## Background

Factories that sew bed quilts need a computerised single-needle bridge quilting machine. It sews a stored pattern in lockstitch over a whole quilt while the operator prepares the next one. The factory runs the machine itself for two shifts a day and repairs it with its own mechanic. The rooms are dry but full of lint. The maker welds steel frames and machines metal.

## Goals

- Sew a field of at least 1.9 m across by 2.2 m along.
- Sew at least 1,800 stitches a minute, with stitches up to 10 mm long.
- End a closed pattern within 1 mm of where it began.
- Take quilts up to 7 kg and 60 mm thick when loose.
- Let the operator reset the cloth size by hand, by 300 mm in width and 900 mm in length.
- Hold the cloth 700 to 900 mm above the floor.
- Let the mechanic change any motor or worn drive part on the spot with hand tools.

## Constraints

- Yearly volume: 200 machines.
- Floor area, with the operator's controls and without loose cords: 4.0 m wide by 4.2 m long.
- Mass: at most 1,200 kg.
- It comes in through a doorway 1.8 m wide and 2.0 m high and is put together on site.
- Supply: 220 V single phase with earth, 2 kW.
- An emergency stop takes power from every motion. Sewing resumes only after a deliberate reset and start.
- The maker's longest milling table takes 3 m, and it has no foundry.

---

**What moves, the cloth or the bridge**

The floor decides the layout. If the bridge stands still and the cloth moves under it, a 2.2 m field needs at least 2.2 m of frame plus 2.2 m of travel. That is 4.4 m, and I have 4.2 m. So the cloth lies still and the bridge travels along it, with the sewing head running across its upper beam and the hook across its lower beam. This also keeps 7 kg of soft quilt out of the moving mass.

I set the travels at 2,210 mm across between buffers and 2,500 mm along between sensors. At 1,800 stitches a minute and 10 mm a stitch, the needle must move over the cloth at 300 mm/s. I design for 2,200 stitches and 370 mm/s.

**A frame longer than the milling table**

The side beams are 3.6 m long, so I can't mill seats on them for profile rails. Each carries a 19.05 mm round S355 rail, welded on a flat seat, and the bridge rolls on four grooved C45 wheels. The right wheels guide. The left ones may shift up to 2 mm either way on their axles, so an error in the track width doesn't jam them.

The base is 127 mm square tube with 6.35 mm walls. The mass limit leaves room for steel, and sawn tube with laser-cut plates suits 200 machines a year. The cross members bolt between the two welded side frames, because a welded base 3.05 m wide would not pass the door.

**Keeping the bridge square and on its wheels**

I estimate the moving bridge at 290 kg. Two motors, one a side, could pull it askew when one trips. I use one 750 W, 2.39 N m servo, a 4:1 gearbox and a 3:1 belt on a cross shaft with a 32-tooth pulley at each end. The pulleys' pitch radius is 25.5 mm, so the rated force is 2.39 × 12 × 0.9 / 0.0255 = 1,010 N. That gives 3.5 m/s², and the bridge stops from 370 mm/s in 0.37² / (2 × 3.5) = 20 mm. At least 25 mm lie between each sensor and its buffer. The drive limits the peak to 1,500 N to spare the belts' teeth. That stops the bridge in 13 mm and leaves 12 mm for reaction time and the drive's own inertia.

The wheels stand only 216 mm apart along the rail. The centre of mass lies about 0.37 m above the belts, so 1,500 N tips the bridge with 560 N m. Its weight resists with 290 × 9.81 × 0.108 = 310 N m. It would lift off. A keeper on each end plate therefore carries two track rollers, set against the underside of the side beam.

**Needle and hook on separate beams**

The hook's point passes 0.05 mm from the needle, and no solid part joins the two through the cloth. Both beams are the same 152 × 203 mm tube with 4.76 mm walls, so they bend alike when the bridge brakes. What remains is mainly the difference between the carriages, about 9 kg. At the peak of 5.2 m/s² that is 47 N, which bends a 2,720 mm beam by FL³/48EI = 0.007 mm.

Each carriage runs on two size 15 profile rails. Their pads are milled after welding; with its end plugs a beam is 2,720 mm long and fits the table. The hook's shaft lies along the bridge's travel, so these rails hold the gap, and stretch in the cross belts doesn't alter it.

One upright shaft drives both cross belts through equal pulleys, which keeps head and hook together. A 400 W servo with a 4:1 belt gives 1.27 × 4 × 0.94 / 0.0255 = 187 N for about 21 kg of carriages.

To turn the hook from the needle's motor I would need sliding shafts along both beams. I give it its own 200 W servo, geared electronically, with a 2:1 belt for two turns a stitch.

**The head at 2,200 stitches**

A 550 W servo drives the main shaft through a flexible coupling. A 20 mm crank and a 55 mm rod give the needle 40 mm of stroke. At 230 rad/s the bar's top acceleration is 0.020 × 230² × (1 + 20/55) = 1,440 m/s². About 0.14 kg hangs on the rod, so it pulls with 200 N. This acts 10.5 mm from the crank's face and puts 100 N/mm² of bending in the 6 mm crank pin. The take-up lever shares that pin and adds to it; the total is still to be set against the pin's fatigue strength. Needle rollers run directly on the link and crank pins, so these are case-hardened 16MnCr5, ground.

An eccentric of 5 mm throw works the presser foot through two equal cranks and lifts it about 11 mm. The foot is a smooth bowl that rides on to the wadding. It has no spring, so its height is set for each loft, to a lowest point 3 to 15 mm over the plate.

Without a foundry, and at two a machine with the spare head, the casing and the eccentric case are milled from 6061-T6.

**A frame that is reset by hand**

Thirty sprung clips hold the cloth, all but two of them on aluminium bars. At 6,000 a year their bases and levers are worth moulding, in PA6-GF30. The left side slides by 400 mm and the front bar by 1,030 mm. A sensor on the hook carriage finds the left side wherever it stands. The front bridge sensor has holes at 50 mm pitch and must be moved back with the front bar. Slots in the support posts' plates set the height and take up the side tubes' sag, which I estimate at 8 mm.

**Wiring, building, repairing**

Head and hook get their cables through drag chains behind the beams. The bridge's looms trail over the floor, held by a gland at each end. The emergency stop drops a contactor that feeds all four drives, and a second contact makes them brake. The contactor pulls in again only after a press on reset, and sewing waits for start.

The base is bolted together and levelled first, then the cross shaft goes in. The bridge is lowered on its rails, the keepers are set and both long belts are clamped square. Head and hook unit are built on the bench; the hook unit goes on before the cloth frame and the head after it. Covers, panel, control box and wiring come last. The long belts are open and clamped, so they change without taking out a shaft. The bridge's reduction belt needs the cross shaft unbolted, and the cross drive's needs the upright shaft out.

**Check against the brief**

- Field: met, about 2.2 × 2.5 m with the frame at its widest and longest. At its narrowest the width falls to 1.8 m.
- Speed: the motors reach 2,200 stitches a minute and 370 mm/s by calculation, none above its rated speed. The seam at that speed is to be tested, because the cloth drags on the needle while it is down, for at least 3.5 mm of a 10 mm stitch, and because the hook's 0.05 mm gap depends on how straight and parallel the rails of both beams run. How far needle and cloth give way must be worked out before release.
- Pattern closing within 1 mm: to be tested.
- Quilt: 60 mm of loft passes between needle plate and casing, which are 72 mm apart. Whether it slips under the foot, which sits far lower, is to be tested. The 7 kg load on the frame is to be tested together with the sag.
- Size setting: met, 400 and 1,030 mm, by hand once the clamp bolts are slackened.
- Cloth height: met, about 790 mm.
- Hand-tool repair: missed for the hook belt, whose shaft has to be pressed out on the bench, and for bearings and link pins that are pressed in. Met for the other belts and the motors. A spare hook unit, sewing head, wheels and idlers, with all pressed parts in place, therefore come with each machine, and the mechanic swaps them whole. They raise its price, and the buyer has yet to say whether whole units will do.
- Floor area: met without the fence named below, 3.61 × 3.77 m over panel and control box. Whether the fence fits in the remaining 0.39 m of width and 0.43 m of length has to be worked out.
- Mass: about 1,000 kg without the fence and the looms' drag chain and cover. Whether they fit in the remaining 200 kg is to be confirmed by weighing.
- Doorway: met. The bridge is 0.3 m deep and about 0.9 m high.
- Power: at rated force and sewing speed the axes need 374 + 69 + 550 + 138 = 1,130 W, which leaves 870 W for losses and controls. To be tested.
- Emergency stop and restart: met by the circuit, to be tested on each machine.
- Two shifts in lint: to be tested.
- Next quilt prepared during sewing: met beside the machine, as the stored pattern runs by itself. With one frame, clipping in waits for a standstill.

Some weak spots remain. The long belts and front idlers run open beside the moving bridge and can draw in a hand. The take-up guard is open on its left for threading, needle and hook are bare, and the bridge can crush a hand at its buffers. A fence with gates that trip the emergency stop must keep hands off all of these while it runs. If the operator forgets to move the front bridge sensor, only a sensor and a buffer on the hook carriage are left to stop the bridge short of the front bar, and they can miss it. The front limit must therefore move with the front bar; the model lacks this, and it holds up release too. The floor looms can be stepped on, which can trip someone or bare a live core, so a drag chain along the right side beam must carry them, and a cable cover must shield them from there to the control box. The chain's bend radius has to be worked out. The hook race depends on a drop of oil with each bobbin, so it needs a wick oiler unless a test shows that the drop lasts.

**Open belts, and looms underfoot**

The model that follows has neither the fence nor the looms' drag chain and cover yet. The need to keep hands off the belts and feet off the looms is therefore missed, and fence, chain and cover hold up its release, as does the front limit that must move with the front bar. The spares repeat units that the model already shows; they need only be ready for the first delivery.

design.py (build123d, millimetres) builds the pieces and their assembly, and ends with product, the parts list, where each made piece names the folder of its shop programs. Its other words: bodies: what moves as one, the first standing still; joins: how the copies of a body hold; joints: a tree, each at 0 in the pose drawn; stops: copies that meet at the end of a range; loops: pins that close a linkage; couples: gears, screws, belts and cables; springs: their two ends; cables: drawn only; order: each copy with the way it comes from, and how far; show: about six seconds of the product at work; carries: the load of its use; yearly: how many are made in a year; spec: the ratings, loads, sizes and flows of such a product; drives: what moves each axis; tools: tool points with their payload; tolerances: datums, sizes and fits that matter, by piece. Part 1 of 5:

FILE: design.py
"""Computerised single-needle bridge quilting machine: x across, y to the rear, z up, origin on the floor between the front legs."""

from collections import defaultdict
from contextlib import contextmanager
from math import acos, atan2, cos, degrees, dist, pi, radians, sin, sqrt

from build123d import *


X, Y, Z, ORIGIN = Vector(1, 0, 0), Vector(0, 1, 0), Vector(0, 0, 1), Vector(0, 0, 0)
SIDES = (-1, 1)
CUT = Mode.SUBTRACT
PITCH = {3: 0.5, 4: 0.7, 5: 0.8, 6: 1.0, 8: 1.25, 10: 1.5, 12: 1.75, 16: 2.0}
CLEAR = {3: 3.4, 4: 4.5, 5: 5.5, 6: 6.6, 8: 9, 10: 11, 12: 13.5}

# Sheet and plate gauges
GAUGE_16, GAUGE_14, GAUGE_13, GAUGE_11, GAUGE_10 = 1.52, 1.9, 2.28, 3.04, 3.42
PLATE_5, PLATE_6, PLATE_10, PLATE_13, PLATE_16, PLATE_19 = 4.76, 6.35, 9.53, 12.7, 15.88, 19.05
RIVET_HOLE, CLINCH_HOLE = {8: 11, 10: 13}, 5.4  # for rivet nuts in tube and M4 clinch nuts in sheet

# Base; tube sections are width, height, wall, corner radius
WIDTH, LENGTH, BASE_TOP = 3050, 3600, 430
TUBE = 127
BASE_TUBE = (TUBE, TUBE, 6.35, 9.5)
INNER_X, SIDE_X = WIDTH / 2 - TUBE, (WIDTH - TUBE) / 2
SIDE_Z, SIDE_LENGTH = BASE_TOP - TUBE / 2, LENGTH - 2 * GAUGE_11
FOOT_HEIGHT = 16
LEG_Z = FOOT_HEIGHT + PLATE_19
LEG_LENGTH = BASE_TOP - TUBE - LEG_Z
MEMBER_Z, MEMBER_LENGTH = 317.5, 2 * (INNER_X - PLATE_6)
MEMBER_TOP = MEMBER_Z + TUBE / 2
EAR, BOLT_Y, BOLT_Z = 44, 41, 85
FLOOR_MEMBER_Y = TUBE / 2 - 2 * BOLT_Y
TIE_PAD_Y, TIE_PAD_Z, TIE_STUDS = 82, 140, [(-18, -22), (18, 22)]
RAIL_X, RAIL_D, RAIL_SEAT, RAIL_LENGTH = 1482, 19.05, (38.1, 9.525), LENGTH - 2 * PLATE_6
RAIL_Z = BASE_TOP + RAIL_SEAT[1] + RAIL_D / 2

# Cloth frame
SUPPORT_TUBE, SUPPORT_LENGTH, SUPPORT_TOP = (50.8, 50.8, 4.76, 6), 2780, 760
SUPPORT_Y = PLATE_6 + SUPPORT_TUBE[0] / 2
POST_X, POST_Z, POST_BOLT_X, POST_BOLT_Z = 845, 310, 48, 348
POST_LENGTH = SUPPORT_TOP - SUPPORT_TUBE[1] - POST_Z
CLOTH_TUBE, CLOTH_TUBE_X = (38.1, 38.1, 3.175, 4), (-920, 1330)
CLOTH_LENGTH = LENGTH + 2 * SUPPORT_Y + SUPPORT_TUBE[0]
LEDGE, CLAMP_BAR, SIDE_BAR_HEIGHT = (82, PLATE_6), (44.45, 19.05), 22.225
LEDGE_BACK, BAR_INSET, CORNER_INSET = 32, 24, 36  # from a side bar's middle to its tube, to the cross bars' ends and to their bolts
LEDGE_X = [x - side * (CLOTH_TUBE[0] / 2 + LEDGE_BACK) for side, x in zip(SIDES, CLOTH_TUBE_X)]
WIDENING, LENGTH_RANGE = 400, (-300, 730)  # the left side and the front bar slide, for jaws 2066 to 2466 and 1968 to 2998 apart
SLIDE_SCREWS, SLIDE_HEIGHT, SLIDE_START, SLIDE_BLOCK, SLIDE_CLIP = (20, 120), 28, 33, 91, 60  # its screws count from the cross bar's end, the rest from its block's
CROSS_BAR_Y = (450, 3230)
CLOTH_X, CLOTH_Y = sum(LEDGE_X) / 2, sum(CROSS_BAR_Y) / 2
CLOTH_SPAN = (LEDGE_X[1] - LEDGE_X[0], CROSS_BAR_Y[1] - CROSS_BAR_Y[0])
CROSS_BAR_LENGTH, SIDE_BAR_LENGTH, SIDE_BAR_SCREWS = 2007, 2730, (-1335, -680, 0, 680, 1335)
SLIDE_X, CROSS_BAR_X = LEDGE_X[0] + BAR_INSET, LEDGE_X[1] - BAR_INSET - CROSS_BAR_LENGTH
LEDGE_TOP = SUPPORT_TOP + LEDGE[1]
BAR_TOP = LEDGE_TOP + CLAMP_BAR[1]
CROSS_CLIPS, SIDE_CLIPS = [370 * (k - 2.5) for k in range(6)], [340 * (k - 3.5) for k in range(8)]
CLIP_WIDTH, CLIP_WALL, CLIP_NOSE, CLIP_HEEL, CLIP_TAIL = 56, 3, 52, 21, 75
CLIP_PIN, CLIP_PIN_D, CLIP_SCREW, CLIP_TILT, CLIP_RISE = Vector(0, 10, 22), 8, (0, -13), 8, 9
CLIP_PIN_SEAT, CLIP_PIN_HOLE, CLIP_PIN_GRIP, CLIP_STOP, CLIP_OPEN, CLIP_RIDGES = 8.2, 8.3, 54, 24.7, 20, (36, 46)
SPRING_WIRE, SPRING_R, SPRING_LEG, SPRING_TURNS, SPRING_PITCH, SPRING_LEGS = 3, 6, 24, 10, 3.2, (11.6, 31.7)  # 62 N at the jaw
SPRING_WRAP = 360 * SPRING_TURNS + 180 - sum(SPRING_LEGS)
QUILT, QUILT_EDGE = 8, 30

# Belt drives, HTD 5M
BELT_PITCH, BELT_BACK, PITCH_LINE = 5, 1.7, 0.57
LONG_BELT, SHORT_BELT, HOOK_BELT, DRIVE_TEETH = 25, 15, 9, 32
BRIDGE_TEETH, CROSS_TEETH, HOOK_TEETH = (40, 120), (18, 72), (32, 16)  # motor, shaft
BRIDGE_CENTRES, CROSS_CENTRES, HOOK_CENTRES = 189.2, 117, 73.9  # for belts of 800, 475 and 270
DRIVE_R = DRIVE_TEETH * BELT_PITCH / (2 * pi) - PITCH_LINE
SHAFT_D, HUB_D, HUB_LENGTH, HUB_PIN = 25.4, 40, 16, 6
PILLOW_HEIGHT, PILLOW_BOLTS, FLANGE_BOLTS, UNIT_FOOT = 36.5, 105, 99, 15  # UCP205-16 and UCFL205-16
BELT_X, BELT_Z = 1140, MEMBER_TOP + PLATE_13 + PILLOW_HEIGHT
CROSS_SHAFT_Y, CROSS_SHAFT_LENGTH, PILLOW_X = 3368, 2360, (-1085, -90, 1085)
MOTOR_BRACKET_X, MOTOR_BRACKET_SLOTS = 24, [(x, MEMBER_Z + 18) for x in (65, 115)]
SHAFT_GAP, SHAFT_SLOT = LENGTH - TUBE - CROSS_SHAFT_Y, 30
GUARD_X, GUARD_Z, GUARD_SCREWS = -40, (193, 534), [(-55, z) for z in (300, 360)]
HOOD_X, HOOD_WIDTH, HOOD_TOP, HOOD_SCREWS = 1147.5, 81, 464, [(x, 362) for x in (-15, 15)]
FORK_GAP, FORK_WIDTH, FORK_REACH, TENSION_GAP, AXLE_D, SPACER_D = 44, 44, 44, 30, 12, 17
WHEEL_D, WHEEL_WIDTH, WHEEL_R, GROOVE_R, IDLER_FLANGE = 64, 32, 25, 9.6, 58
WHEEL_FLOAT, FORK_DOWEL, FORK_DOWELS = 2, (5, 12), (-15, 15)  # the left wheels follow their rail, and dowels keep each fork straight
BEARINGS = {"608": (8, 22, 7, 12.5), "6000": (10, 26, 8, 15.1), "6001": (12, 28, 8, 17.1), "6806": (30, 42, 7, 34)}  # bore, outside, width, inner ring
PRESS, ROLLER_PRESS, FLOAT = 0.01, 0.02, 0.01  # how much a seat is under size, or over where its outer ring floats
SEATS = {size: (round(outside - PRESS, 2), width) for size, (_, outside, width, _) in BEARINGS.items()}
SERVO_80, SERVO_60 = (80, 70, 90, 6, 19, 35, 6), (60, 50, 70, 5, 14, 30, 5)  # flange, pilot, bolt circle, screw, shaft, its length, key
SERVO_FLANGE, SERVO_PLUGS, SERVO_LENGTH = 8, (13, 42), {"Bridge": 150, "Cross": 125, "Needle": 135, "Hook": 100}
GEARBOX, GEARBOX_LENGTH, GEARBOX_RATIO = (80, 60, 70, 6, 20, 40, 6), 94, 4  # output face of a size 80 planetary gearbox

# Bridge
BRIDGE_RANGE, CROSS_RANGE, OVERRUN = (-1930, 620), (-2200, 10), 25  # the bridge stops in the overrun between sensor and buffer
HOUSING_Y, HOUSING_DEPTH, HOUSING_X, HOUSING_Z = 2700, 300, 1360, (447, 1170)
WALL_X = HOUSING_X + PLATE_10
END_PLATE_WIDTH, END_PLATE_TOP = 295, HOUSING_Z[1] - GAUGE_14
COVER_GAP = 3.5  # round beam and rail, too narrow for a finger
COVER_Z = BASE_TOP + COVER_GAP
KEEPER_LENGTH, KEEPER_NECK, KEEPER_BOLTS = 250, 200, [(y, z) for y in (-75, 75) for z in (467, 503)]
TRACK_ROLLER, ROLLER_BOSS = (32, 14, 12, 25), (25.4, 26)  # KR32: outside, width, stud, its length
TRACK_ROLLER_Z = BASE_TOP - TUBE - TRACK_ROLLER[0] / 2
BRIDGE_BUFFER, BRIDGE_STOP_Z, STOP_TAB, BRIDGE_SENSOR_Z = 30, 396, (36, 48), 340
FRAME_EARTH_Y, BRIDGE_EARTH_Z = 900, (895, 800)
COVER_SCREW_Y, WINDOW = 110, (-10, 865, 150, 175)
GLANDS = {12: ("Cable gland", "Gland nut"), 16: ("Mains gland", "Mains gland nut"), 25: ("Loom gland", "Loom gland nut")}
COVER_GLANDS, COVER_GLAND_Z = {"power": (25, -34), "signal": (25, 14), "earth": (12, 56)}, 600  # thread, y
GUIDE_FACE, GUIDE_PAD, PAD_SEAT, PAD_SHOULDER, PLUG = 2605, (25.4, 9.525), 6.5, 9, 12  # pads and plugs are milled after welding
BEAM_TUBE, BEAM_FACE, BEAM_LENGTH = (152.4, 203.2, 4.76, 9.5), GUIDE_FACE + PAD_SEAT, 2 * (HOUSING_X - PLUG)
BEAM_Y, BEAM_BACK = BEAM_FACE + BEAM_TUBE[0] / 2, BEAM_FACE + BEAM_TUBE[0]
UPPER_Z, LOWER_Z = 1062, 644
PLUG_BOLTS, BEAM_DOWEL, BEAM_DOWEL_SEAT = (100, 160), (8, 20), 7.98
AXLE_Z, WHEEL_Y = RAIL_Z + RAIL_D / 2 + WHEEL_R, 108
WHEEL_SHELF_Z, WHEEL_SHELF_WIDTH = AXLE_Z + FORK_REACH, WIDTH / 2 - GAUGE_14 - WALL_X
GUIDE_X, GUIDE_LENGTH, GUIDE_Z, GUIDE_HEIGHT, BLOCK_X, BLOCK_HOLES = 70, 2560, 80, 28, 85, (26, 26)  # HGH15 guide
GUIDE_WIDTH, GUIDE_SCREWS = 15, [60 * k for k in range(-21, 22)]
BELT_RISE, CLAMP_SIZE, CLAMP_HOLES = 40, (60, 50), (40, 38)
UPRIGHT_X, UPRIGHT_Y = 1446, GUIDE_FACE - GUIDE_HEIGHT + PLATE_10 + BELT_BACK + DRIVE_R
UPRIGHT_Z, UPRIGHT_LENGTH, BEARING_SHELF_Z, CROSS_BELT_Z, MOTOR_SHELF_Z = 665, 475, (745, 1025), 828, 846
IDLER_X = -1404
HANGER_Y, HANGER_WEB, HANGER_HOLES = BEAM_Y - 32, 38, [(72, y) for y in (-20, 20)]
HANGER_Z = (BELT_Z + DRIVE_R + BELT_BACK, LOWER_Z - BEAM_TUBE[1] / 2)
BUFFER_D, BUFFER_LENGTH, SENSOR_SCREW = 25, 15, 26
BRIDGE_STOP_Y = [HOUSING_Y + reach + side * (KEEPER_NECK / 2 + BRIDGE_BUFFER) for side, reach in zip(SIDES, BRIDGE_RANGE)]
BRIDGE_SENSOR_Y = [HOUSING_Y + reach + side * (KEEPER_LENGTH / 2 - OVERRUN) for side, reach in zip(SIDES, BRIDGE_RANGE)]
SENSOR_SETTINGS = [50 * k for k in range(1, 16)]  # the front sensor is set back as far as the front bar, or to the next hole
CHAIN_R, CHAIN_HEIGHT, CHAIN_WIDTH, CHAIN_X, CHAIN_LINKS = 55, 25, 46, 1275, (27, 1)
CHAIN_FOOT, CHAIN_SCREWS = 8, 24
CHAIN_PITCH = 2 * CHAIN_R * sin(pi / 8)
TRAY, TRAY_X, TRAY_LENGTH, CABLE_HOLE_X, CABLE_HOLE_D = (57.15, 38.1, 4.76), 720, 1230, 40, 25
CHAIN_Y, CHAIN_END_X = BEAM_BACK + 30, CHAIN_X - (CHAIN_LINKS[0] - 0.5) * CHAIN_PITCH
JUNCTION = (115, 1000)

# Carriages; head and hook sizes are taken from the needle's line
NEEDLE_X, NEEDLE_Y, MAIN_Z, PLATE_Z, HOOK_Z = 1150, 2475, 972, 788, 761
CARRIAGE_WIDTH, CARRIAGE_DROP = 240, 100
CARRIAGE_Y = GUIDE_FACE - GUIDE_HEIGHT - PLATE_13
HEAD_OFFSET, HOOK_OFFSET, HEAD_TOP, HOOK_TOP = 70, -40, 1195, 752
CHAIN_Z = {UPPER_Z: HEAD_TOP + PLATE_6 + CHAIN_FOOT + CHAIN_HEIGHT / 2 - CHAIN_R, LOWER_Z: HOOK_TOP - CHAIN_FOOT - CHAIN_HEIGHT / 2 - CHAIN_R}
STOP_NOTCH, STOP_DROP, CROSS_TAB_WIDTH, CROSS_STOP_Y = 30, 35, 28, CARRIAGE_Y + PLATE_13 / 2
CROSS_STOP_X = [NEEDLE_X + HEAD_OFFSET + side * (CARRIAGE_WIDTH / 2 + BUFFER_LENGTH) + reach - notch for side, reach, notch in zip(SIDES, CROSS_RANGE, (0, STOP_NOTCH))]
CROSS_SENSOR_X, SENSOR_HOLE_X, SENSOR_HOLE_D = 1125, 1100, 9  # it marks the origin
ARM_OFFSET, ARM_SCREW, MAST_Y = 45, 7.5, 2595
HEAD_COVER_Z, HEAD_COVER_Y, HEAD_COVER_SCREW, COVER_GUIDE = (1056, HEAD_TOP + GAUGE_16), 2455, 1075, (24, 116)
HEAD_COVER_HALF, HEAD_COVER_TOP_SCREWS, LAMP_AT = CARRIAGE_WIDTH / 2 + 0.1 + GAUGE_16, [ARM_OFFSET - HEAD_OFFSET + x for x in (-50, 50)], (2490, 1150)
MAST_D, MAST_LENGTH, SPOOL_ARM, SPOOL_REACH, SPOOL_ARM_Z, SPINDLE = 12.7, 320, 19.05, 205, (1270, 1700), (9.525, 100)
MAST_SLEEVE, MAST_SLEEVE_SCREWS = (25.4, 46), (-12, 12)

# Sewing head: x along the main shaft, y and z from its axis
CASING_X, CASING_Y, CASING_Z = (-22, 62), (-45, CARRIAGE_Y - PLATE_10 - NEEDLE_Y), (-112, 70)
CASE_END, CASE_BOTTOM, LANTERN_END, LANTERN_WINDOW = 138, -85, 200, ((7, 53), (-15, 15))
CRANK_ROOM, CRANK_FLOOR, ECCENTRIC_ROOM, CASE_FLOOR = ((-37, 70), (-94, 58)), 39, ((-36, 70), (-72, 45)), 120
CASE_SCREWS, CASE_DOWELS, CASE_GRIP = [(y, z) for y in (-36, 70) for z in (-76, 60)], [(17, 58), (25, -78.5)], 50
FACE_SCREWS = [(y, z) for y in (-30, 62) for z in (-103, 64)]
BACK_SCREWS, HEAD_SCREWS = [(x, z) for x in (50, 129) for z in (-25, 30)], [(-40, 10), (-40, 75), (148, 50), (148, 75)]
CRANK_R, CONROD, FOOT_LINK, ROCK_R, THROW, ECCENTRIC_ROD = 20, 55, 26, 31, 5, 57
# The take-up's eye is highest 60 degrees after needle-up and lowest at 292, where it has given 127 of thread for the loop round the basket
TAKE_UP_LINK, TAKE_UP_HEEL, TAKE_UP_ARM, TAKE_UP_ANGLE, TAKE_UP_PIVOT, TAKE_UP_SLOT = 38, 35, 71, 35, (11, 48), (-18, 44)
TAKE_UP_GUARD, TAKE_UP_GUARD_SCREWS = (29, -81), [(19, y) for y in (-22, -10)]  # its right front corner
OIL_HOLE, OIL_HOLE_D, CASE_WINDOW, CASE_COVER, CASE_COVER_SCREWS = (35.5, 44), 6.6, ((72, 110), (-7, 29)), ((65, 117), (-22, 63)), [(91, z) for z in (-15, 46)]
PRESSER_Y, ROCK_SHAFT = 24, (55, -52)
BAR_D, BUSH, NEEDLE_BAR, PRESSER_BAR, ROCK_SHAFT_X = 7.938, (7.975, 12.7, 12.7), (-110, 112), (-152, 84), (19, 134)  # 5/16 inch shafts and bushes; pressed in on a mandrel, a bore closes to 7.955
PIN_D, EYE_BORE, EYE_D, LINK_X, LINK_STEP, LINK_PLAY = 6, 9.97, 17, 11, 7, 0.3  # HK0606 needle bearings
PIN_HEAD, PIN_SEAT, PIN_HOLE, PIN_DEPTH, PIN_FLAT = (10, 3), 5.98, 6.01, 6, 0.4
BUSH_SEAT, DOWEL_SEAT, DOWEL_HOLE, JOURNAL = 12.67, 4.98, 5.03, 0.01  # a journal is so much larger than its bearing's bore
CRANK_X, CRANK_WIDTH, ROCK_WIDTH = LINK_X + 2 * LINK_STEP, 12, 20.8
ROD_X = CASING_X[1] + 0.2 + ROCK_WIDTH
MAIN_D, MAIN_BODY_D, MAIN_END, END_PLAY, FLAT, COUPLING_X, SPIGOT_D = 12, 15, 162, 0.2, 0.5, 142, 60
ECCENTRIC_WIDTH, ECCENTRIC_SCREW, BAR_BLOCK = 19, 13, (15.875, 12.7)
TENSIONER, THREAD_SENSOR, THREAD_GUIDES = (46, -58), (0, -72), [(46, 46), (14, -102)]
NEEDLE_LENGTH, NEEDLE_SHANK, NEEDLE_SEAT, HOLDER_LENGTH, HOLDER_EYE = 44, 2, 10, 14, -5.2  # DPx17
HOLDER_Z = NEEDLE_BAR[0] - HOLDER_LENGTH
FOOT_Z, FOOT_WIDTH, FOOT_TAIL, FOOT_RIM, FOOT_BEVEL, FOOT_HUB, FOOT_SCREW, FOOT_FLAT = -169, 42, 13, 12, 10, (18, 36), 30, 28
FOOT_HOLLOWS = ((28, 4), (18, 9))  # diameter, depth

# Hook unit; its shaft lies along y, so the guides and not the belts hold the point's gap to the needle
HOOK_BACK, HOOK_SEAT_Z = CARRIAGE_Y - NEEDLE_Y, HOOK_TOP - HOOK_Z
HOOK_BASE_X, HOOK_BASE_Y, HOOK_BASE_Z = (-42, 42), (-18, 74), (-22, PLATE_Z - GAUGE_11 - HOOK_Z)
HOOK_TAIL_X, HOOK_TAIL_TOP, HOOK_BASE_SCREWS, HOOK_TRIM, HOOK_COUNTERBORE = (-82, -20), 8, (-68, -34), 6, 7
HOOK_BAY, HOOK_FLOOR, HOOK_WINDOW = 60, 34, (45, 63)
HOOK_PLATE_SCREWS, NEEDLE_PLATE_SCREWS = [(x, -13) for x in (-21, 21)], [(x, 16) for x in (-36, 36)]
FINGER_Z, FINGER_SCREW, FINGER_SEAT = 14, (36, -11), -5
HOOK_LAG = 49.5  # its point meets the needle 202 degrees after needle-up, at 2 mm of rise
HOOK_SHAFT_D, HOOK_SHOULDER_D, HOOK_NOSE_D, HOOK_SHAFT_Y, HOOK_BELT_Y, COLLAR = 10, 14.287, 8, (15, 72), sum(HOOK_WINDOW) / 2, 4.5
HOOK_BEARING_Y, HOOK_LIP_D = 71, 17  # the 608's rear face, and the hole in the lip behind it
WAVE_WASHER, WAVES, WAVE_ROOM, WAVE_BITE = (15.8, 21.7, 0.25), 3, 1.5, 0.2  # bore, outside, strip
HOOK_STEPS = [HOOK_SHAFT_Y[1] - y for y in (HOOK_BEARING_Y - BEARINGS["608"][2], HOOK_FLOOR, HOOK_FLOOR - 5, HOOK_SHAFT_Y[0])]
FEELER_X, FEELER_Z, FEELER_SCREWS, FRAME_BUFFER, FRAME_BUFFER_Z = -113, 730 - PLATE_6, [(x, 692) for x in (-124, -102)], 20, 764
FEELER_REACH, FEELER_SIDE_Y, FRAME_SENSOR, FRAME_SENSOR_SCREWS = (-148, -52), 42, (-182, -98), [(x, 36) for x in (-10, 10)]

# Panel and control box
ARM_TUBE, ARM_Z, ARM_BOLTS = (50.8, 101.6, 3.175, 5), 330, [(y, z) for y in (21, 106) for z in (325, 400)]
PEDESTAL_X, PEDESTAL_Y, PEDESTAL_Z, PEDESTAL_WIDTH, PEDESTAL_DEPTH = 1640, 28, (268, 955), (130, 82), 72
ARM_LENGTH = PEDESTAL_X - WIDTH / 2 - PLATE_6
STATION, STATION_SCREWS = (43, 425), 132
PANEL, PANEL_WALL, PANEL_TILT, PANEL_AT = (250, 170, 38), 3, 32, Vector(1681, -20, 996)
PANEL_BOSSES, BRACKET_HOLES, PANEL_GLANDS = (230, 150), (44, 36), (-75, 75)
SCREEN_AT, SCREEN_HOLES, SCREEN_DEPTH, USB_PORT, USB_Z = (-22, 26), (176, 80), 9, (16, 9), -15
KEYS = [(-95 + 23 * k, y) for y in (-42, -64) for k in range(4)] + [(94, 60 - 24 * k) for k in range(6)]
CURSOR_AT, CURSOR_R = (28, -53), 13
CURSORS = [(CURSOR_AT[0] + CURSOR_R * x, CURSOR_AT[1] + CURSOR_R * y) for x, y in ((1, 0), (0, 1), (-1, 0), (0, -1))]
KEY_D, KEY_MAT, KEY_PLUG = 14, 5.6, (-15, -68)
KEY_OUTLINE = [(-108, -77), (109, -77), (109, 72), (73, 72), (73, -30), (-108, -30)]
KEY_SCREWS = [(-83.5, -53), (-37.5, -53), (-2, -53), (58, -53), (79, -48), (79, 0), (79, 48)]
BOX, BOX_AT = (325, 515, 277), Vector(1916, 365, 76)
CASTORS, CASTOR_WHEEL, CASTOR_TRAIL = (270, 440), 50, 18
SIDE_PORT_D, SIDE_PORT = 50, (115, 80)
STOP_BUTTON, BREAKER, BOX_LAMP, BOX_SOCKET, MAINS_GLAND, FAN_AT = (103, 163), (103, 97), (9, 163), (9, 75), (-95, -230), (0, 200)
DRIVES_AT, SUPPLY_AT, CONTROLLER_AT, FILTER_AT, CONTACTOR_AT = [(62 * (k - 1.5), 115) for k in range(4)], (-115, -75), (-50, -75), (20, -145), (95, -138)
DEVICES = {"Servo drive": (45, 150, 160), "Power supply": (50, 110, 98), "Motion controller": (40, 120, 110), "Mains filter": (50, 60, 40), "Contactor": (45, 58, 75), "Junction box": (50, 118, 40), "Earth bar": (20, 110, 8)}
EARTH_BAR_AT, BOX_GLANDS, BOX_GLAND_Z = (136, -60), {"power": (25, 93), "signal": (25, -66), "earth": (12, 134), "bridge": (16, -112)}, 248  # thread, x
BOARD, BOARD_AT, BOARD_HOLES, STANDOFF = (120, 80, 1.6), (65, -35), (110, 70), 12
TERMINALS, TERMINAL_PITCH, CONTROLLER_PLUG = {"supply": (-38, -32, 2), "stop": (16, -32, 10), "sensors": (16, 32, 10)}, 5.08, (-48, 10)  # x, y, poles


# Features that many pieces share

def grid(across, along, centre=(0, 0)):
    return [(centre[0] + i * across / 2, centre[1] + j * along / 2) for i in SIDES for j in SIDES]


def span(size, centre=0):
    return centre - size / 2, centre + size / 2


def block(x, y, z, mode=Mode.ADD):
    with Locations((min(x), min(y), min(z))):
        Box(abs(x[1] - x[0]), abs(y[1] - y[0]), abs(z[1] - z[0]), align=Align.MIN, mode=mode)


def rod(d, start, way, length, mode=Mode.ADD):
    with Locations(Plane(start, z_dir=way)):
        Cylinder(d / 2, length, align=(Align.CENTER, Align.CENTER, Align.MIN), mode=mode)


def drill(d, mouths, way, depth):
    with Locations(*[Plane(mouth, z_dir=way) for mouth in mouths]):
        Cylinder(d / 2, depth, align=(Align.CENTER, Align.CENTER, Align.MIN), mode=CUT)


def tap_blind(d, mouths, way, depth):
    drill(d, mouths, way, depth)
    drill(round(d - PITCH[d], 1), mouths, way, depth + 2.5 * PITCH[d])


def countersink(d, mouths, way):
    with Locations(*[Plane(mouth, z_dir=-way) for mouth in mouths]):
        CounterSinkHole(CLEAR[d] / 2, 1.12 * d, counter_sink_angle=90)


def hexagon(flats, z, height, mode=Mode.ADD):
    with BuildSketch(Plane.XY.offset(z)) as face:
        RegularPolygon(flats / 2, 6, major_radius=False)
    extrude(face.sketch, height, mode=mode)


def patch(x, y, radius=0, mode=Mode.ADD):
    with Locations((sum(x) / 2, sum(y) / 2)):
        if radius:
            RectangleRounded(abs(x[1] - x[0]), abs(y[1] - y[0]), radius, mode=mode)
        else:
            Rectangle(abs(x[1] - x[0]), abs(y[1] - y[0]), mode=mode)


def discs(d, spots, mode=Mode.ADD):
    with Locations(*spots):
        Circle(d / 2, mode=mode)


def holes(d, spots):
    discs(d, spots, CUT)


def slots(d, travel, spots, angle=0, mode=CUT):
    with Locations(*spots):
        SlotCenterToCenter(travel, d, rotation=angle, mode=mode)


def tube(section, plane, length):
    """A rectangular tube, centred on the plane."""
    width, height, wall, radius = section
    with BuildSketch(plane) as face:
        RectangleRounded(width, height, radius)
        RectangleRounded(width - 2 * wall, height - 2 * wall, radius - wall, mode=CUT)
    extrude(face.sketch, length / 2, both=True)


def turned(*profile, mode=Mode.ADD):
    """A body of revolution about z from (radius, z) corners."""
    with BuildSketch(Plane.XZ) as face:
        Polygon(*profile, align=None)
    revolve(face.sketch, Axis.Z, mode=mode)


def flange(start, end, gauge, height, radius=None, angle=90, wider=(0, 0), down=False):
    """Folds a flange from the edge start-end of a sheet that lies on z = 0 to the left of that edge; height is over the outside."""
    radius = radius or gauge
    along = (Vector(*end) - Vector(*start)).normalized()
    plane = Plane((*end, gauge / 2), x_dir=along.cross(Z), z_dir=-along)
    way, middle, leg = -1 if down else 1, radius + gauge / 2, height - radius - gauge
    with BuildSketch(plane) as bend:
        with Locations((0, way * middle)):
            Circle(radius + gauge)
            Circle(radius, mode=CUT)
        fan = [(3 * middle * sin(radians(a)), way * middle * (1 - 3 * cos(radians(a)))) for a in (0, angle / 2, angle)]
        Polygon(*[(0, way * middle), *fan][::way], align=None, mode=Mode.INTERSECT)
    extrude(bend.sketch, dist(start, end), dir=-along)
    with BuildSketch(plane.offset(-wider[1])) as straight:
        with Locations(Pos(middle * sin(radians(angle)), way * middle * (1 - cos(radians(angle)))) * Rot(0, 0, way * angle)):
            Rectangle(leg, gauge, align=(Align.MIN, Align.CENTER))
    extrude(straight.sketch, dist(start, end) + sum(wider), dir=-along)


def meet(a, reach_a, b, reach_b, side):
    """The joint of two links that start at a and b."""
    gap = dist(a, b)
    turn = atan2(b[1] - a[1], b[0] - a[0]) + side * acos((reach_a**2 + gap**2 - reach_b**2) / (2 * reach_a * gap))
    return a[0] + reach_a * cos(turn), a[1] + reach_a * sin(turn)


def servo_holes(frame, centre=(0, 0)):
    return grid(frame[2] / sqrt(2), frame[2] / sqrt(2), centre)


def tip_radius(teeth):
    return teeth * BELT_PITCH / (2 * pi) - PITCH_LINE


def pin_offset(belt):
    return belt / 2 + 3 + HUB_LENGTH / 2


# Base

def side_beam(side):
    face, wall = -side * TUBE / 2, BASE_TUBE[2]
    with BuildPart() as beam:
        tube(BASE_TUBE, Plane.ZX, SIDE_LENGTH)
        drill(RIVET_HOLE[10], [(face, end * (LENGTH - TUBE) / 2 + y, MEMBER_Z + BOLT_Z - SIDE_Z) for end in SIDES for y in span(2 * BOLT_Y)], side * X, wall)
        if side > 0:
            front, rear = (y - end * SENSOR_SCREW - LENGTH / 2 for end, y in zip(SIDES, BRIDGE_SENSOR_Y))
            drill(4, [(face, y, BRIDGE_SENSOR_Z - SIDE_Z) for y in (front, *(front + back for back in SENSOR_SETTINGS), rear)], X, wall)
            drill(4, [(0, FRAME_EARTH_Y - LENGTH / 2, -TUBE / 2)], Z, wall)
            drill(RIVET_HOLE[8], [(-face, y - LENGTH / 2, z - SIDE_Z) for y, z in ARM_BOLTS], -X, wall)
    return beam.part


def make_left_side_beam():
    return side_beam(-1)


def make_right_side_beam():
    return side_beam(1)


def make_leg():
    with BuildPart() as leg:
        tube(BASE_TUBE, Plane.XY.offset(LEG_LENGTH / 2), LEG_LENGTH)
        drill(RIVET_HOLE[10], [(TUBE / 2, y, z - LEG_Z) for y in span(2 * BOLT_Y) for z in (MEMBER_Z - BOLT_Z, TUBE / 2 + BOLT_Z)], -X, BASE_TUBE[2])
    return leg.part


def make_foot_plate():
    with BuildPart() as plate:
        with BuildSketch():
            RectangleRounded(TUBE, TUBE, BASE_TUBE[3])
            holes(16, [(0, 0)])
        extrude(amount=PLATE_19)
    return plate.part


def make_beam_cap():
    with BuildPart() as cap:
        with BuildSketch():
            RectangleRounded(TUBE, TUBE, 4)
        extrude(amount=GAUGE_11)
    return cap.part


def make_rail_seat():
    with BuildPart() as seat:
        Box(RAIL_SEAT[0], RAIL_LENGTH, RAIL_SEAT[1])
    return seat.part


def make_bridge_rail():
    with BuildPart() as rail:
        rod(RAIL_D, (0, -RAIL_LENGTH / 2, 0), Y, RAIL_LENGTH)
    return rail.part


def make_rail_end_tab():
    with BuildPart() as tab:
        with BuildSketch():
            patch(span(44), (0, 34), 2)
        extrude(amount=PLATE_6)
    return tab.part


def make_tie_pad():
    with BuildPart() as pad:
        with BuildSketch():
            RectangleRounded(66, 84, 3)
            holes(10, TIE_STUDS)
        extrude(amount=PLATE_13)
    return pad.part


def member(posts=False, motor=False):
    with BuildPart() as part:
        tube(BASE_TUBE, Plane.YZ, MEMBER_LENGTH)
        drill(6.6, [(0, 0, -TUBE / 2)], Z, BASE_TUBE[2])  # weld vent
        if posts:
            drill(RIVET_HOLE[8], [(side * POST_X + x, -TUBE / 2, POST_BOLT_Z - MEMBER_Z) for side in SIDES for x in span(2 * POST_BOLT_X)], Y, BASE_TUBE[2])
        if motor:
            drill(RIVET_HOLE[8], [(-x, TUBE / 2, z - MEMBER_Z) for x, z in MOTOR_BRACKET_SLOTS], -Y, BASE_TUBE[2])
            hoods = [(side * HOOD_X + x, z) for side in SIDES for x, z in HOOD_SCREWS]
            drill(4, [(-x, TUBE / 2, z - MEMBER_Z) for x, z in GUARD_SCREWS + hoods], -Y, BASE_TUBE[2])
    return part.part


def make_front_member():
    return member(posts=True)


def make_rear_member():
    return member(posts=True, motor=True)


def make_floor_member():
    return member()


def make_member_flange():
    with BuildPart() as plate:
        with BuildSketch():
            RectangleRounded(TUBE, TUBE + 2 * EAR, 8)
            holes(12, grid(2 * BOLT_Y, 2 * BOLT_Z))
        extrude(amount=PLATE_6)
    return plate.part


def make_floor_flange():
    with BuildPart() as plate:
        with BuildSketch():
            patch(span(TUBE), (-TUBE / 2, TUBE / 2 + EAR), 8)
            holes(12, [(y, BOLT_Z) for y in span(2 * BOLT_Y)])
        extrude(amount=PLATE_6)
    return plate.part


def make_tension_tab():
    with BuildPart() as tab:
        with BuildSketch():
            patch(span(92), (-76, 26), 6)
            holes(CLEAR[10], [(0, 0)])
        extrude(amount=PLATE_6)
    return tab.part


def make_pillow_shelf():
    with BuildPart() as shelf:
        with BuildSketch():
            patch(span(64), (-75, 205), 6)
            holes(12, [(0, y) for y in span(PILLOW_BOLTS)])
        extrude(amount=PLATE_13)
    return shelf.part


def make_cross_shaft():
    with BuildPart() as shaft:
        rod(SHAFT_D, (-CROSS_SHAFT_LENGTH / 2, 0, 0), X, CROSS_SHAFT_LENGTH)
        drill(HUB_PIN, [(x, 0, SHAFT_D / 2) for x in (*span(2 * (BELT_X + pin_offset(LONG_BELT))), -pin_offset(LONG_BELT))], -Z, SHAFT_D)
    return shaft.part


def make_bridge_motor_bracket():  # its slots tension the belt, and it closes the belt's guard on the right and at the rear
    radius, low, top = 8, -48, GUARD_Z[1] - 6 - BELT_Z + BRIDGE_CENTRES
    fold, (high, step) = SHAFT_GAP - radius - PLATE_6, span(20, MEMBER_TOP - BELT_Z + BRIDGE_CENTRES)
    with BuildPart() as bracket:
        with BuildSketch() as web:
            patch((-SHAFT_GAP, fold), (low, top))
            patch((0, fold + 6), (step, top))
            fillet(web.vertices().group_by(Axis.X)[0], 8)
            slots(SHAFT_SLOT, 120, [(0, BRIDGE_CENTRES + 54)], 90)
            holes(GEARBOX[1] + 0.4, [(0, 0)])
            holes(CLEAR[6], servo_holes(GEARBOX))
        extrude(amount=PLATE_6)
        flange((fold, low), (fold, high), PLATE_6, 112, radius)
        flange((fold + 6, step), (fold + 6, top), PLATE_6, MOTOR_BRACKET_X + PLATE_6 - GUARD_X - 3, radius, down=True)
        with BuildSketch(Plane.YZ.offset(SHAFT_GAP)):
            slots(CLEAR[8], 12, [(z - BELT_Z + BRIDGE_CENTRES, x - MOTOR_BRACKET_X) for x, z in MOTOR_BRACKET_SLOTS], mode=Mode.ADD)
        extrude(amount=-PLATE_6, mode=CUT)
    return bracket.part


def make_belt_guard():
    fold, depth = 2 * GAUGE_16, MOTOR_BRACKET_X - GUARD_X - 2
    half, low, top = SHAFT_GAP - fold, GUARD_Z[0] - BELT_Z + fold, GUARD_Z[1] - BELT_Z - fold
    feet = [(SHAFT_GAP, z - BELT_Z, x - GUARD_X) for x, z in GUARD_SCREWS]
    with BuildPart() as guard:
        with BuildSketch():
            patch(span(2 * half), (low, top))
            slots(SHAFT_SLOT, SHAFT_GAP, [(SHAFT_GAP / 2, 0)])
        extrude(amount=GAUGE_16)
        flange((half, top), (-half, top), GAUGE_16, depth, wider=(0, 1.2))
        flange((-half, top), (-half, low), GAUGE_16, depth, wider=(1.2, 1.2))
        flange((-half, low), (half, low), GAUGE_16, depth, wider=(1.2, 0))
        flange((half, feet[0][1] - 12), (half, feet[1][1] + 12), GAUGE_16, 25, down=True)
        drill(5, feet, -X, GAUGE_16)
    return guard.part


def make_pulley_hood():
    fold, length, shaft, skirt = 2 * GAUGE_16, SHAFT_GAP + 35, HOOD_TOP - BELT_Z, HOOD_TOP - MEMBER_TOP - PLATE_13 - 2
    half, tongue = HOOD_WIDTH / 2 - fold, HOOD_TOP - HOOD_SCREWS[0][1] + 10
    with BuildPart() as hood:
        block(span(2 * half), (fold, length), (0, GAUGE_16))
        flange((half, fold), (half, length), GAUGE_16, skirt, wider=(1.2, 0))
        flange((-half, length), (-half, fold), GAUGE_16, skirt, wider=(0, 1.2))
        flange((-half, fold), (half, fold), GAUGE_16, tongue)
        for side in SIDES:
            block((side * 27, side * half), (0, fold), (skirt, tongue), CUT)
        with BuildSketch(Plane.YZ):
            slots(SHAFT_SLOT, skirt, [(SHAFT_GAP, shaft + skirt / 2)], 90, Mode.ADD)
        extrude(amount=HOOD_WIDTH, both=True, mode=CUT)
        drill(5, [(x, 0, HOOD_TOP - z) for x, z in HOOD_SCREWS], Y, GAUGE_16)
    return hood.part


# Wheels and idlers share fork, axle, bearings and spacers

def make_fork():
    flat = FORK_GAP / 2 - GAUGE_10
    with BuildPart() as fork:
        block(span(2 * flat), span(FORK_WIDTH), (0, GAUGE_10))
        for side in SIDES:
            flange((side * flat, -side * FORK_WIDTH / 2), (side * flat, side * FORK_WIDTH / 2), GAUGE_10, FORK_REACH + 12)
        fillet(fork.edges().filter_by(Axis.X).group_by(Axis.Z)[-1], 12)
        drill(CLEAR[10], [ORIGIN], Z, GAUGE_10)
        drill(DOWEL_HOLE, [(0, y, 0) for y in FORK_DOWELS], Z, GAUGE_10)
        drill(AXLE_D + 0.3, [(-FORK_GAP, 0, FORK_REACH)], X, 2 * FORK_GAP)
    return fork.part


def roller_bore():
    """The two 6001 seats of a wheel or idler with their lead-ins, from the top face down."""
    outside, width = BEARINGS["6001"][1] - ROLLER_PRESS, BEARINGS["6001"][2]
    half = [(outside / 2 + 0.5, WHEEL_WIDTH / 2), (outside / 2, WHEEL_WIDTH / 2 - 0.5), (outside / 2, WHEEL_WIDTH / 2 - width), (12, WHEEL_WIDTH / 2 - width)]
    return half + [(r, -z) for r, z in half[::-1]]


def make_bridge_wheel():
    with BuildPart() as wheel:
        turned(*roller_bore(), (WHEEL_D / 2 - 1, -WHEEL_WIDTH / 2), (WHEEL_D / 2, 1 - WHEEL_WIDTH / 2), (WHEEL_D / 2, WHEEL_WIDTH / 2 - 1), (WHEEL_D / 2 - 1, WHEEL_WIDTH / 2))
        Torus(WHEEL_R + GROOVE_R, GROOVE_R, mode=CUT)
    return wheel.part


def make_idler():
    rim, lane, half = IDLER_FLANGE / 2, LONG_BELT / 2 + 1, WHEEL_WIDTH / 2
    with BuildPart() as idler:
        turned(*roller_bore(), (rim, -half), (rim, -lane), (DRIVE_R, -lane), (DRIVE_R, lane), (rim, lane), (rim, half))
    return idler.part


def spacer(length):
    with BuildPart() as ring:
        turned((AXLE_D / 2 + 0.1, 0), (SPACER_D / 2, 0), (SPACER_D / 2, length), (AXLE_D / 2 + 0.1, length))
    return ring.part


def make_inner_spacer():
    return spacer(WHEEL_WIDTH - 2 * BEARINGS["6001"][2])


def make_outer_spacer():
    return spacer((FORK_GAP - WHEEL_WIDTH) / 2)


def make_float_spacer():
    return spacer((FORK_GAP - WHEEL_WIDTH) / 2 - WHEEL_FLOAT)


# Cloth frame

def make_support_bar():
    with BuildPart() as bar:
        tube(SUPPORT_TUBE, Plane.YZ, SUPPORT_LENGTH)
        drill(RIVET_HOLE[8], [(LEDGE_X[1], 0, SUPPORT_TUBE[1] / 2)], -Z, SUPPORT_TUBE[2])
    return bar.part


def make_support_cap():
    with BuildPart() as cap:
        with BuildSketch():
            RectangleRounded(*SUPPORT_TUBE[:2], SUPPORT_TUBE[3])
        extrude(amount=GAUGE_11)
    return cap.part


def make_support_post():
    with BuildPart() as post:
        tube(SUPPORT_TUBE, Plane.XY.offset(POST_LENGTH / 2), POST_LENGTH)
    return post.part


def make_post_plate():
    with BuildPart() as plate:
        with BuildSketch():
            RectangleRounded(134, 66, 5)
            slots(CLEAR[8], 32, [(x, 0) for x in span(2 * POST_BOLT_X)], 90)
        extrude(amount=PLATE_6)
    return plate.part


def make_cloth_tube():
    with BuildPart() as part:
        tube(CLOTH_TUBE, Plane.ZX, CLOTH_LENGTH)
        drill(14, [(0, y, CLOTH_TUBE[1] / 2) for y in span(LENGTH + 2 * SUPPORT_Y)], -Z, CLOTH_TUBE[2])
    return part.part


def make_cloth_ledge():
    """The left one; the right one is turned over."""
    front, rear = (y - LENGTH / 2 for y in CROSS_BAR_Y)
    with BuildPart() as ledge:
        with BuildSketch():
            patch((-LEDGE_BACK, LEDGE[0] - LEDGE_BACK), span(CLOTH_LENGTH), 3)
            holes(CLEAR[10], [(0, y) for y in span(LENGTH + 2 * SUPPORT_Y)])
            holes(6, [(0, CLOTH_Y + y - LENGTH / 2) for y in SIDE_BAR_SCREWS])
            holes(CLEAR[8], [(CORNER_INSET, rear)])
            with Locations((CORNER_INSET, front + sum(LENGTH_RANGE) / 2)):  # its ends stop the front bar
                SlotOverall(LENGTH_RANGE[1] - LENGTH_RANGE[0] + 8, CLEAR[8], rotation=90, mode=CUT)
        extrude(amount=LEDGE[1])
    return ledge.part


def make_frame_hook():  # its screw clamps the left side to a support bar
    inside, under = SUPPORT_TUBE[0] / 2 + 2, -SUPPORT_TUBE[1] - 2
    with BuildPart() as hook:
        with BuildSketch() as outline:
            patch((inside, inside + 25), (under - 20, 0))
            patch((-14, inside + 25), (under - 20, under))
            fillet(outline.vertices().filter_by(lambda v: v.Y < -1), 3)
        extrude(amount=PLATE_16)
        drill(8, [(0, under - 20, PLATE_16 / 2)], Y, 20)
    return hook.part


def make_width_slide():  # it carries a cross bar's left end, and its slot ends the setting
    first, last = (CROSS_BAR_X - SLIDE_X + x for x in (SLIDE_SCREWS[0], SLIDE_SCREWS[1] + WIDENING))
    with BuildPart() as bar:
        with BuildSketch():
            patch((SLIDE_START, last + 18), (0, SLIDE_HEIGHT), 2)
            with Locations(((first + last) / 2, CLAMP_BAR[1] / 2)):
                SlotOverall(last - first + 6, 7, mode=CUT)
        extrude(amount=PLATE_10)
    return bar.part


def clamp_bar(ends, height, clips, screws, d, slide_screws=()):
    with BuildPart() as bar:
        block(ends, span(CLAMP_BAR[0]), span(height))
        drill(5, [(x + CLIP_SCREW[0], CLIP_SCREW[1], height / 2) for x in clips], -Z, height)
        drill(d, [(x, 0, height / 2) for x in screws], -Z, height)
        for inset in slide_screws:
            tap_blind(6, [(ends[0] + inset, -CLAMP_BAR[0] / 2, 0)], Y, 16)
    return bar.part


def make_slide_block():  # it swivels on its one bolt while that is slack, so the left side can be drawn out end by end
    return clamp_bar((0, SLIDE_BLOCK), CLAMP_BAR[1], [SLIDE_CLIP], [CORNER_INSET - BAR_INSET], 8)


def make_cross_clamp_bar():
    """The front one; the rear one is turned over."""
    left = CROSS_BAR_X - CLOTH_X
    return clamp_bar((left, left + CROSS_BAR_LENGTH), CLAMP_BAR[1], CROSS_CLIPS, [CLOTH_SPAN[0] / 2 - CORNER_INSET], 8, SLIDE_SCREWS)


def make_side_clamp_bar():  # higher than the front bar, which slides under its clips
    return clamp_bar(span(SIDE_BAR_LENGTH), SIDE_BAR_HEIGHT, SIDE_CLIPS, SIDE_BAR_SCREWS, 7)


def make_clip_base():
    with BuildPart() as base:
        with BuildSketch():
            patch(span(CLIP_WIDTH), (-CLIP_HEEL, CLIP_NOSE), 4)
            holes(CLEAR[5], [CLIP_SCREW])
        extrude(amount=CLIP_WALL)
        with BuildSketch(Plane.XY.offset(CLIP_WALL)):  # hinge ears
            for side in SIDES:
                patch(span(3.8, side * 25), span(18, CLIP_PIN.Y))
        extrude(amount=CLIP_PIN.Z + 5, taper=1)
        fillet(base.edges().filter_by(Axis.X).group_by(Axis.Z)[-1], 8)
        with BuildSketch(Plane.XY.offset(CLIP_WALL)):  # the lever's stop
            patch(span(36), span(2.6, 1.5 - CLIP_HEEL))
        extrude(amount=CLIP_STOP - CLIP_WALL, taper=1)
        with BuildSketch(Plane.XY.offset(CLIP_WALL)):  # the jaw crimps the cloth between two ridges
            for y in CLIP_RIDGES:
                patch(span(48), span(1.8, y))
        extrude(amount=1.5, taper=3)
        with BuildSketch():  # the lip squares the clip on its bar
            patch(span(44), span(2.4, CLAMP_BAR[0] / 2 + 1.5))
        extrude(amount=-2.5, taper=1)
        drill(CLIP_PIN_SEAT, [CLIP_PIN - X * CLIP_WIDTH], X, 2 * CLIP_WIDTH)
    return base.part


def make_clip_lever():
    with BuildPart() as lever:
        with BuildSketch(Plane.XY.offset(CLIP_RISE)):
            patch(span(CLIP_WIDTH), (-CLIP_TAIL, 35), 4)
        extrude(amount=CLIP_WALL)
        with BuildSketch(Plane.XY.offset(CLIP_RISE)):  # hinge ears
            for side in SIDES:
                patch(span(3.4, side * 21.2), span(16))
        extrude(amount=-CLIP_RISE - 8, taper=1)
        fillet(lever.edges().filter_by(Axis.X).group_by(Axis.Z)[0], 6)
        with BuildSketch(Plane.XY.offset(CLIP_RISE)):  # jaw
            patch(span(48), (31, 34))
        extrude(amount=-18, taper=1)
        with BuildSketch(Plane.XY.offset(CLIP_RISE + CLIP_WALL)):  # ribs
            with Locations((0, -19)), GridLocations(9, 0, 5, 1):
                Rectangle(2, 100)
        extrude(amount=2, taper=3)
        drill(CLIP_PIN_HOLE, [(-CLIP_WIDTH, 0, 0)], X, 2 * CLIP_WIDTH)
    return lever.part


def spring_leg(side):
    """Where the upper (1) or lower (-1) leg of the clip's spring leaves the coil, and its direction."""
    angle = radians(SPRING_LEGS[side < 0])
    return Vector(side * SPRING_PITCH * SPRING_WRAP / 720, SPRING_R * sin(angle), side * SPRING_R * cos(angle)), Vector(0, -cos(angle), side * sin(angle))


def make_clip_spring():
    length = SPRING_PITCH * SPRING_WRAP / 360 + SPRING_WIRE
    with BuildPart() as spring:
        rod(2 * SPRING_R + SPRING_WIRE + 0.1, (-length / 2 - 0.05, 0, 0), X, length + 0.1)
        drill(2 * SPRING_R - SPRING_WIRE - 0.1, [(-length, 0, 0)], X, 2 * length)
        for side in SIDES:
            rod(SPRING_WIRE, *spring_leg(side), SPRING_LEG)
    return spring.part


# Bridge

def bridge_beam(level):
    depth, height, wall, _ = BEAM_TUBE
    with BuildPart() as beam:
        tube(BEAM_TUBE, Plane.YZ, BEAM_LENGTH)
        drill(4, [(GUIDE_X + x, -depth / 2, z) for x in GUIDE_SCREWS for z in span(2 * GUIDE_Z)], Y, wall)  # hole pattern of the HGH15 rails
        drill(CABLE_HOLE_D, [(CABLE_HOLE_X, depth / 2, CHAIN_Z[level] - CHAIN_R - level)], -Y, wall)  # cables to the chain
        if level == UPPER_Z:
            drill(4, [(CROSS_SENSOR_X + SENSOR_SCREW, -depth / 2, 0)], Y, wall)
            drill(SENSOR_HOLE_D, [(SENSOR_HOLE_X, -depth / 2, 0)], Y, wall)
        else:
            drill(RIVET_HOLE[8], [(side * (BELT_X + x), HANGER_Y - BEAM_Y + y, -height / 2) for side in SIDES for x, y in HANGER_HOLES], Z, wall)
    return beam.part


def make_upper_beam():
    return bridge_beam(UPPER_Z)


def make_lower_beam():
    return bridge_beam(LOWER_Z)


def make_guide_pad():  # the rail lies against its shoulder
    with BuildPart() as pad:
        with BuildSketch(Plane.YZ):
            patch(span(GUIDE_PAD[0]), (0, PAD_SEAT))
            patch((-GUIDE_PAD[0] / 2, -GUIDE_WIDTH / 2), (0, PAD_SHOULDER))
        extrude(amount=GUIDE_LENGTH / 2, both=True)
        drill(4, [(x, 0, 0) for x in GUIDE_SCREWS], Z, PAD_SEAT)
    return pad.part


def make_beam_plug():
    with BuildPart() as plug:
        with BuildSketch():
            RectangleRounded(*BEAM_TUBE[:2], BEAM_TUBE[3])
            RectangleRounded(110, 120, 8, mode=CUT)
            holes(10, grid(*PLUG_BOLTS))
            holes(BEAM_DOWEL_SEAT, [(0, z) for z in span(PLUG_BOLTS[1])])
        extrude(amount=PLUG)
    return plug.part


def make_chain_tray():
    width, height, wall = TRAY
    with BuildPart() as tray:
        with BuildSketch(Plane.YZ):
            patch((0, width), (0, wall))
            patch((0, wall), (0, height))
        extrude(amount=TRAY_LENGTH / 2, both=True)
        drill(4, [(TRAY_X - CHAIN_END_X, y, 0) for y in span(CHAIN_SCREWS, CHAIN_Y - BEAM_BACK)], Z, wall)
    return tray.part


def make_end_plate():
    beam, low = BEAM_Y - HOUSING_Y, HOUSING_Z[0]
    with BuildPart() as plate:
        with BuildSketch():
            patch(span(END_PLATE_WIDTH), (0, END_PLATE_TOP - low), 3)
            for level in (LOWER_Z - low, UPPER_Z - low):
                holes(12, grid(*PLUG_BOLTS, (beam, level)))
                holes(BEAM_DOWEL_SEAT, [(beam, z) for z in span(PLUG_BOLTS[1], level)])
                patch(span(66, UPRIGHT_Y - HOUSING_Y), span(54, level + BELT_RISE), 3, CUT)
                holes(50, [(beam + 25, level - 20)])
            holes(4, [(JUNCTION[0], z - low) for z in (*span(132, JUNCTION[1]), *BRIDGE_EARTH_Z)])
            slots(CLEAR[10], 4, [(y, z - low) for y, z in KEEPER_BOLTS], 90)
        extrude(amount=PLATE_10)
        tap_blind(4, [(y, END_PLATE_TOP - low, PLATE_10 / 2) for y in span(2 * COVER_SCREW_Y)], -Y, 8)
    return plate.part

def make_bridge_keeper():  # it is set with its rollers against the side beam's underside, so the bridge can't tip; its neck meets the buffers
    with BuildPart() as keeper:
        with BuildSketch() as web:
            patch(span(KEEPER_LENGTH), (-20, BRIDGE_SENSOR_Z + 25 - TRACK_ROLLER_Z))
            patch(span(KEEPER_NECK), (0, KEEPER_BOLTS[1][1] + 16 - TRACK_ROLLER_Z))
            fillet(web.vertices(), 8)
            holes(10, [(y, z - TRACK_ROLLER_Z) for y, z in KEEPER_BOLTS])
        extrude(amount=PLATE_13)
    return keeper.part


def make_roller_boss():  # for the stud of a KR32 track roller, M12 x 1.5
    with BuildPart() as boss:
        rod(ROLLER_BOSS[0], ORIGIN, -Z, ROLLER_BOSS[1])
        drill(TRACK_ROLLER[2], [ORIGIN], -Z, ROLLER_BOSS[1])
        drill(TRACK_ROLLER[2] + 0.03, [ORIGIN], -Z, 13)
    return boss.part


def make_buffer_tab():
    with BuildPart() as tab:
        with BuildSketch() as outline:
            Rectangle(*STOP_TAB)
            fillet(outline.vertices().group_by(Axis.X)[-1], 5)
            holes(8, [(0, 0)])
        extrude(amount=PLATE_13)
    return tab.part


def make_cross_buffer_tab():  # it holds a buffer end-on to the head carriage's edge
    with BuildPart() as tab:
        with BuildSketch() as outline:
            patch((CROSS_STOP_Y - BEAM_FACE, BUFFER_D / 2), span(CROSS_TAB_WIDTH))
            fillet(outline.vertices().group_by(Axis.X)[-1], 5)
            holes(8, [(0, 0)])
        extrude(amount=PLATE_13)
    return tab.part


def make_wheel_shelf():
    with BuildPart() as shelf:
        with BuildSketch():
            patch((0, WHEEL_SHELF_WIDTH), span(280), 3)
            holes(CLEAR[10], [(RAIL_X - WALL_X, y) for y in span(2 * WHEEL_Y)])
            holes(DOWEL_SEAT, [(RAIL_X - WALL_X, y + along) for y in span(2 * WHEEL_Y) for along in FORK_DOWELS])
        extrude(amount=PLATE_10)
        tap_blind(4, [(WHEEL_SHELF_WIDTH, y, PLATE_10 / 2) for y in span(2 * COVER_SCREW_Y)], -X, 8)
    return shelf.part


def make_shelf_gusset():
    with BuildPart() as gusset:
        with BuildSketch():
            Polygon((10, 0), (135, 0), (135, 12), (12, 95), (0, 95), (0, 10), align=None)
        extrude(amount=PLATE_6)
    return gusset.part


def make_bearing_shelf():
    with BuildPart() as shelf:
        with BuildSketch():
            patch((WALL_X - UPRIGHT_X, 68), (-38, 55), 3)
            slots(36, 60, [(0, -30)], 90)
            holes(12, [(x, 0) for x in span(FLANGE_BOLTS)])
        extrude(amount=PLATE_13)
    return shelf.part


def make_motor_shelf():  # its slots tension the belt
    with BuildPart() as shelf:
        with BuildSketch():
            patch((WALL_X - UPRIGHT_X, 42), span(90), 3)
            slots(SERVO_60[1] + 0.6, 4, [(0, 0)], 90)
            slots(CLEAR[5], 4, servo_holes(SERVO_60), 90)
        extrude(amount=PLATE_5)
    return shelf.part


def make_idler_bracket():  # a U with a leg on either side of the belt, both welded to the end plate
    radius, width = 8, 46
    fold = 56 - radius - PLATE_6
    with BuildPart() as bracket:
        with BuildSketch():
            Rectangle(2 * fold, width)
            holes(CLEAR[10], [(0, 0)])
        extrude(amount=PLATE_6)
        for side in SIDES:
            flange((side * fold, -side * width / 2), (side * fold, side * width / 2), PLATE_6, FORK_REACH + TENSION_GAP + PLATE_6 - IDLER_X - WALL_X, radius)
    return bracket.part


def make_upright_shaft():
    pins = [level + BELT_RISE + pin_offset(LONG_BELT) for level in (LOWER_Z, UPPER_Z)] + [CROSS_BELT_Z - pin_offset(SHORT_BELT)]
    with BuildPart() as shaft:
        rod(SHAFT_D, ORIGIN, Z, UPRIGHT_LENGTH)
        drill(HUB_PIN, [(SHAFT_D / 2, 0, z - UPRIGHT_Z) for z in pins], -X, SHAFT_D)
    return shaft.part


def make_belt_hanger():
    height, fold = HANGER_Z[1] - HANGER_Z[0], 2 * PLATE_5
    with BuildPart() as hanger:
        block(span(70), (fold, height - fold), (0, PLATE_5))
        flange((35, height - fold), (-35, height - fold), PLATE_5, 50)
        flange((-35, fold), (35, fold), PLATE_5, HANGER_WEB + PLATE_5 + 28, down=True)
        drill(CLEAR[8], [(y, height, x - HANGER_WEB) for x, y in HANGER_HOLES], -Y, PLATE_5)
        drill(CLEAR[5], [(y, 0, x - HANGER_WEB) for y, x in grid(*CLAMP_HOLES)], Y, PLATE_5)
    return hanger.part


def housing_cover(side):
    low, depth, rail = COVER_Z, WIDTH / 2 - HOUSING_X, WIDTH / 2 - RAIL_X
    half, top = HOUSING_DEPTH / 2 - 2 * GAUGE_14, HOUSING_Z[1] - low - 2 * GAUGE_14
    with BuildPart() as cover:
        with BuildSketch():
            patch(span(2 * half), (0, top))
            holes(5, [(y, WHEEL_SHELF_Z + PLATE_10 / 2 - low) for y in span(2 * COVER_SCREW_Y)])
            if side > 0:
                patch(span(WINDOW[2], -WINDOW[0]), span(WINDOW[3], WINDOW[1] - low), 8, CUT)
                holes(CLINCH_HOLE, grid(WINDOW[2] + 16, WINDOW[3] + 16, (-WINDOW[0], WINDOW[1] - low)))
                for d, y in COVER_GLANDS.values():
                    holes(d + 0.4, [(-y, COVER_GLAND_Z - low)])
        extrude(amount=GAUGE_14)
        flange((half, 0), (half, top), GAUGE_14, depth, wider=(0, 1.6))
        flange((half, top), (-half, top), GAUGE_14, depth, wider=(1.6, 1.6))
        flange((-half, top), (-half, 0), GAUGE_14, depth, wider=(1.6, 0))
        with BuildSketch(Plane.YZ):
            patch((0, RAIL_SEAT[1]), span(RAIL_SEAT[0] + 2 * COVER_GAP, rail))
            slots(RAIL_D + 2 * COVER_GAP, 2 * (RAIL_Z - low), [(0, rail)], mode=Mode.ADD)
        extrude(amount=HOUSING_DEPTH, both=True, mode=CUT)
        drill(5, [(y, top, depth - PLATE_10 / 2) for y in span(2 * COVER_SCREW_Y)], Y, 2 * GAUGE_14)
    return cover.part


def make_left_cover():
    return housing_cover(-1)


def make_right_cover():
    return housing_cover(1)


def make_motor_window():
    with BuildPart() as pane:
        with BuildSketch():
            RectangleRounded(WINDOW[2] + 32, WINDOW[3] + 32, 8)
            holes(5, grid(WINDOW[2] + 16, WINDOW[3] + 16))
            slots(5, 100, [(0, z) for z in (-70, -58, 58, 70)])  # cooling slots
        extrude(amount=3)
    return pane.part


# Carriages

def carriage_plate(level, offset, top):
    """The blank of either carriage, with the holes for its guide blocks, belt clamp and chain arm."""
    screws = [(x, z, PLATE_13) for centre in grid(2 * BLOCK_X, 2 * GUIDE_Z) for x, z in grid(*BLOCK_HOLES, centre)]
    with BuildSketch() as blank:
        patch(span(CARRIAGE_WIDTH), (-CARRIAGE_DROP, top - level), 3)
        holes(CLEAR[5], grid(*CLAMP_HOLES, (0, BELT_RISE)))
    extrude(blank.sketch, PLATE_13)
    drill(CLEAR[4], screws, -Z, PLATE_13)
    drill(8, screws, -Z, 5.5)
    tap_blind(5, [(x, top - level, PLATE_13 / 2) for x in span(2 * ARM_SCREW, ARM_OFFSET - offset)], -Y, 11)


def make_head_carriage():
    with BuildPart() as plate:
        carriage_plate(UPPER_Z, HEAD_OFFSET, HEAD_TOP)
        with BuildSketch():  # clears the right buffer
            patch(span(2 * STOP_NOTCH, CARRIAGE_WIDTH / 2), span(BUFFER_D + 8, -STOP_DROP), 6)
        extrude(amount=PLATE_13, mode=CUT)
        drill(6, [(x - HEAD_OFFSET, z + MAIN_Z - UPPER_Z, 0) for x, z in HEAD_SCREWS], Z, PLATE_13)
        for side in SIDES:
            tap_blind(4, [(side * CARRIAGE_WIDTH / 2, HEAD_COVER_SCREW - UPPER_Z, PLATE_13 / 2)], -side * X, 8)
        tap_blind(4, [(x, HEAD_TOP - UPPER_Z, PLATE_13 / 2) for x in HEAD_COVER_TOP_SCREWS], -Y, 8)
    return plate.part
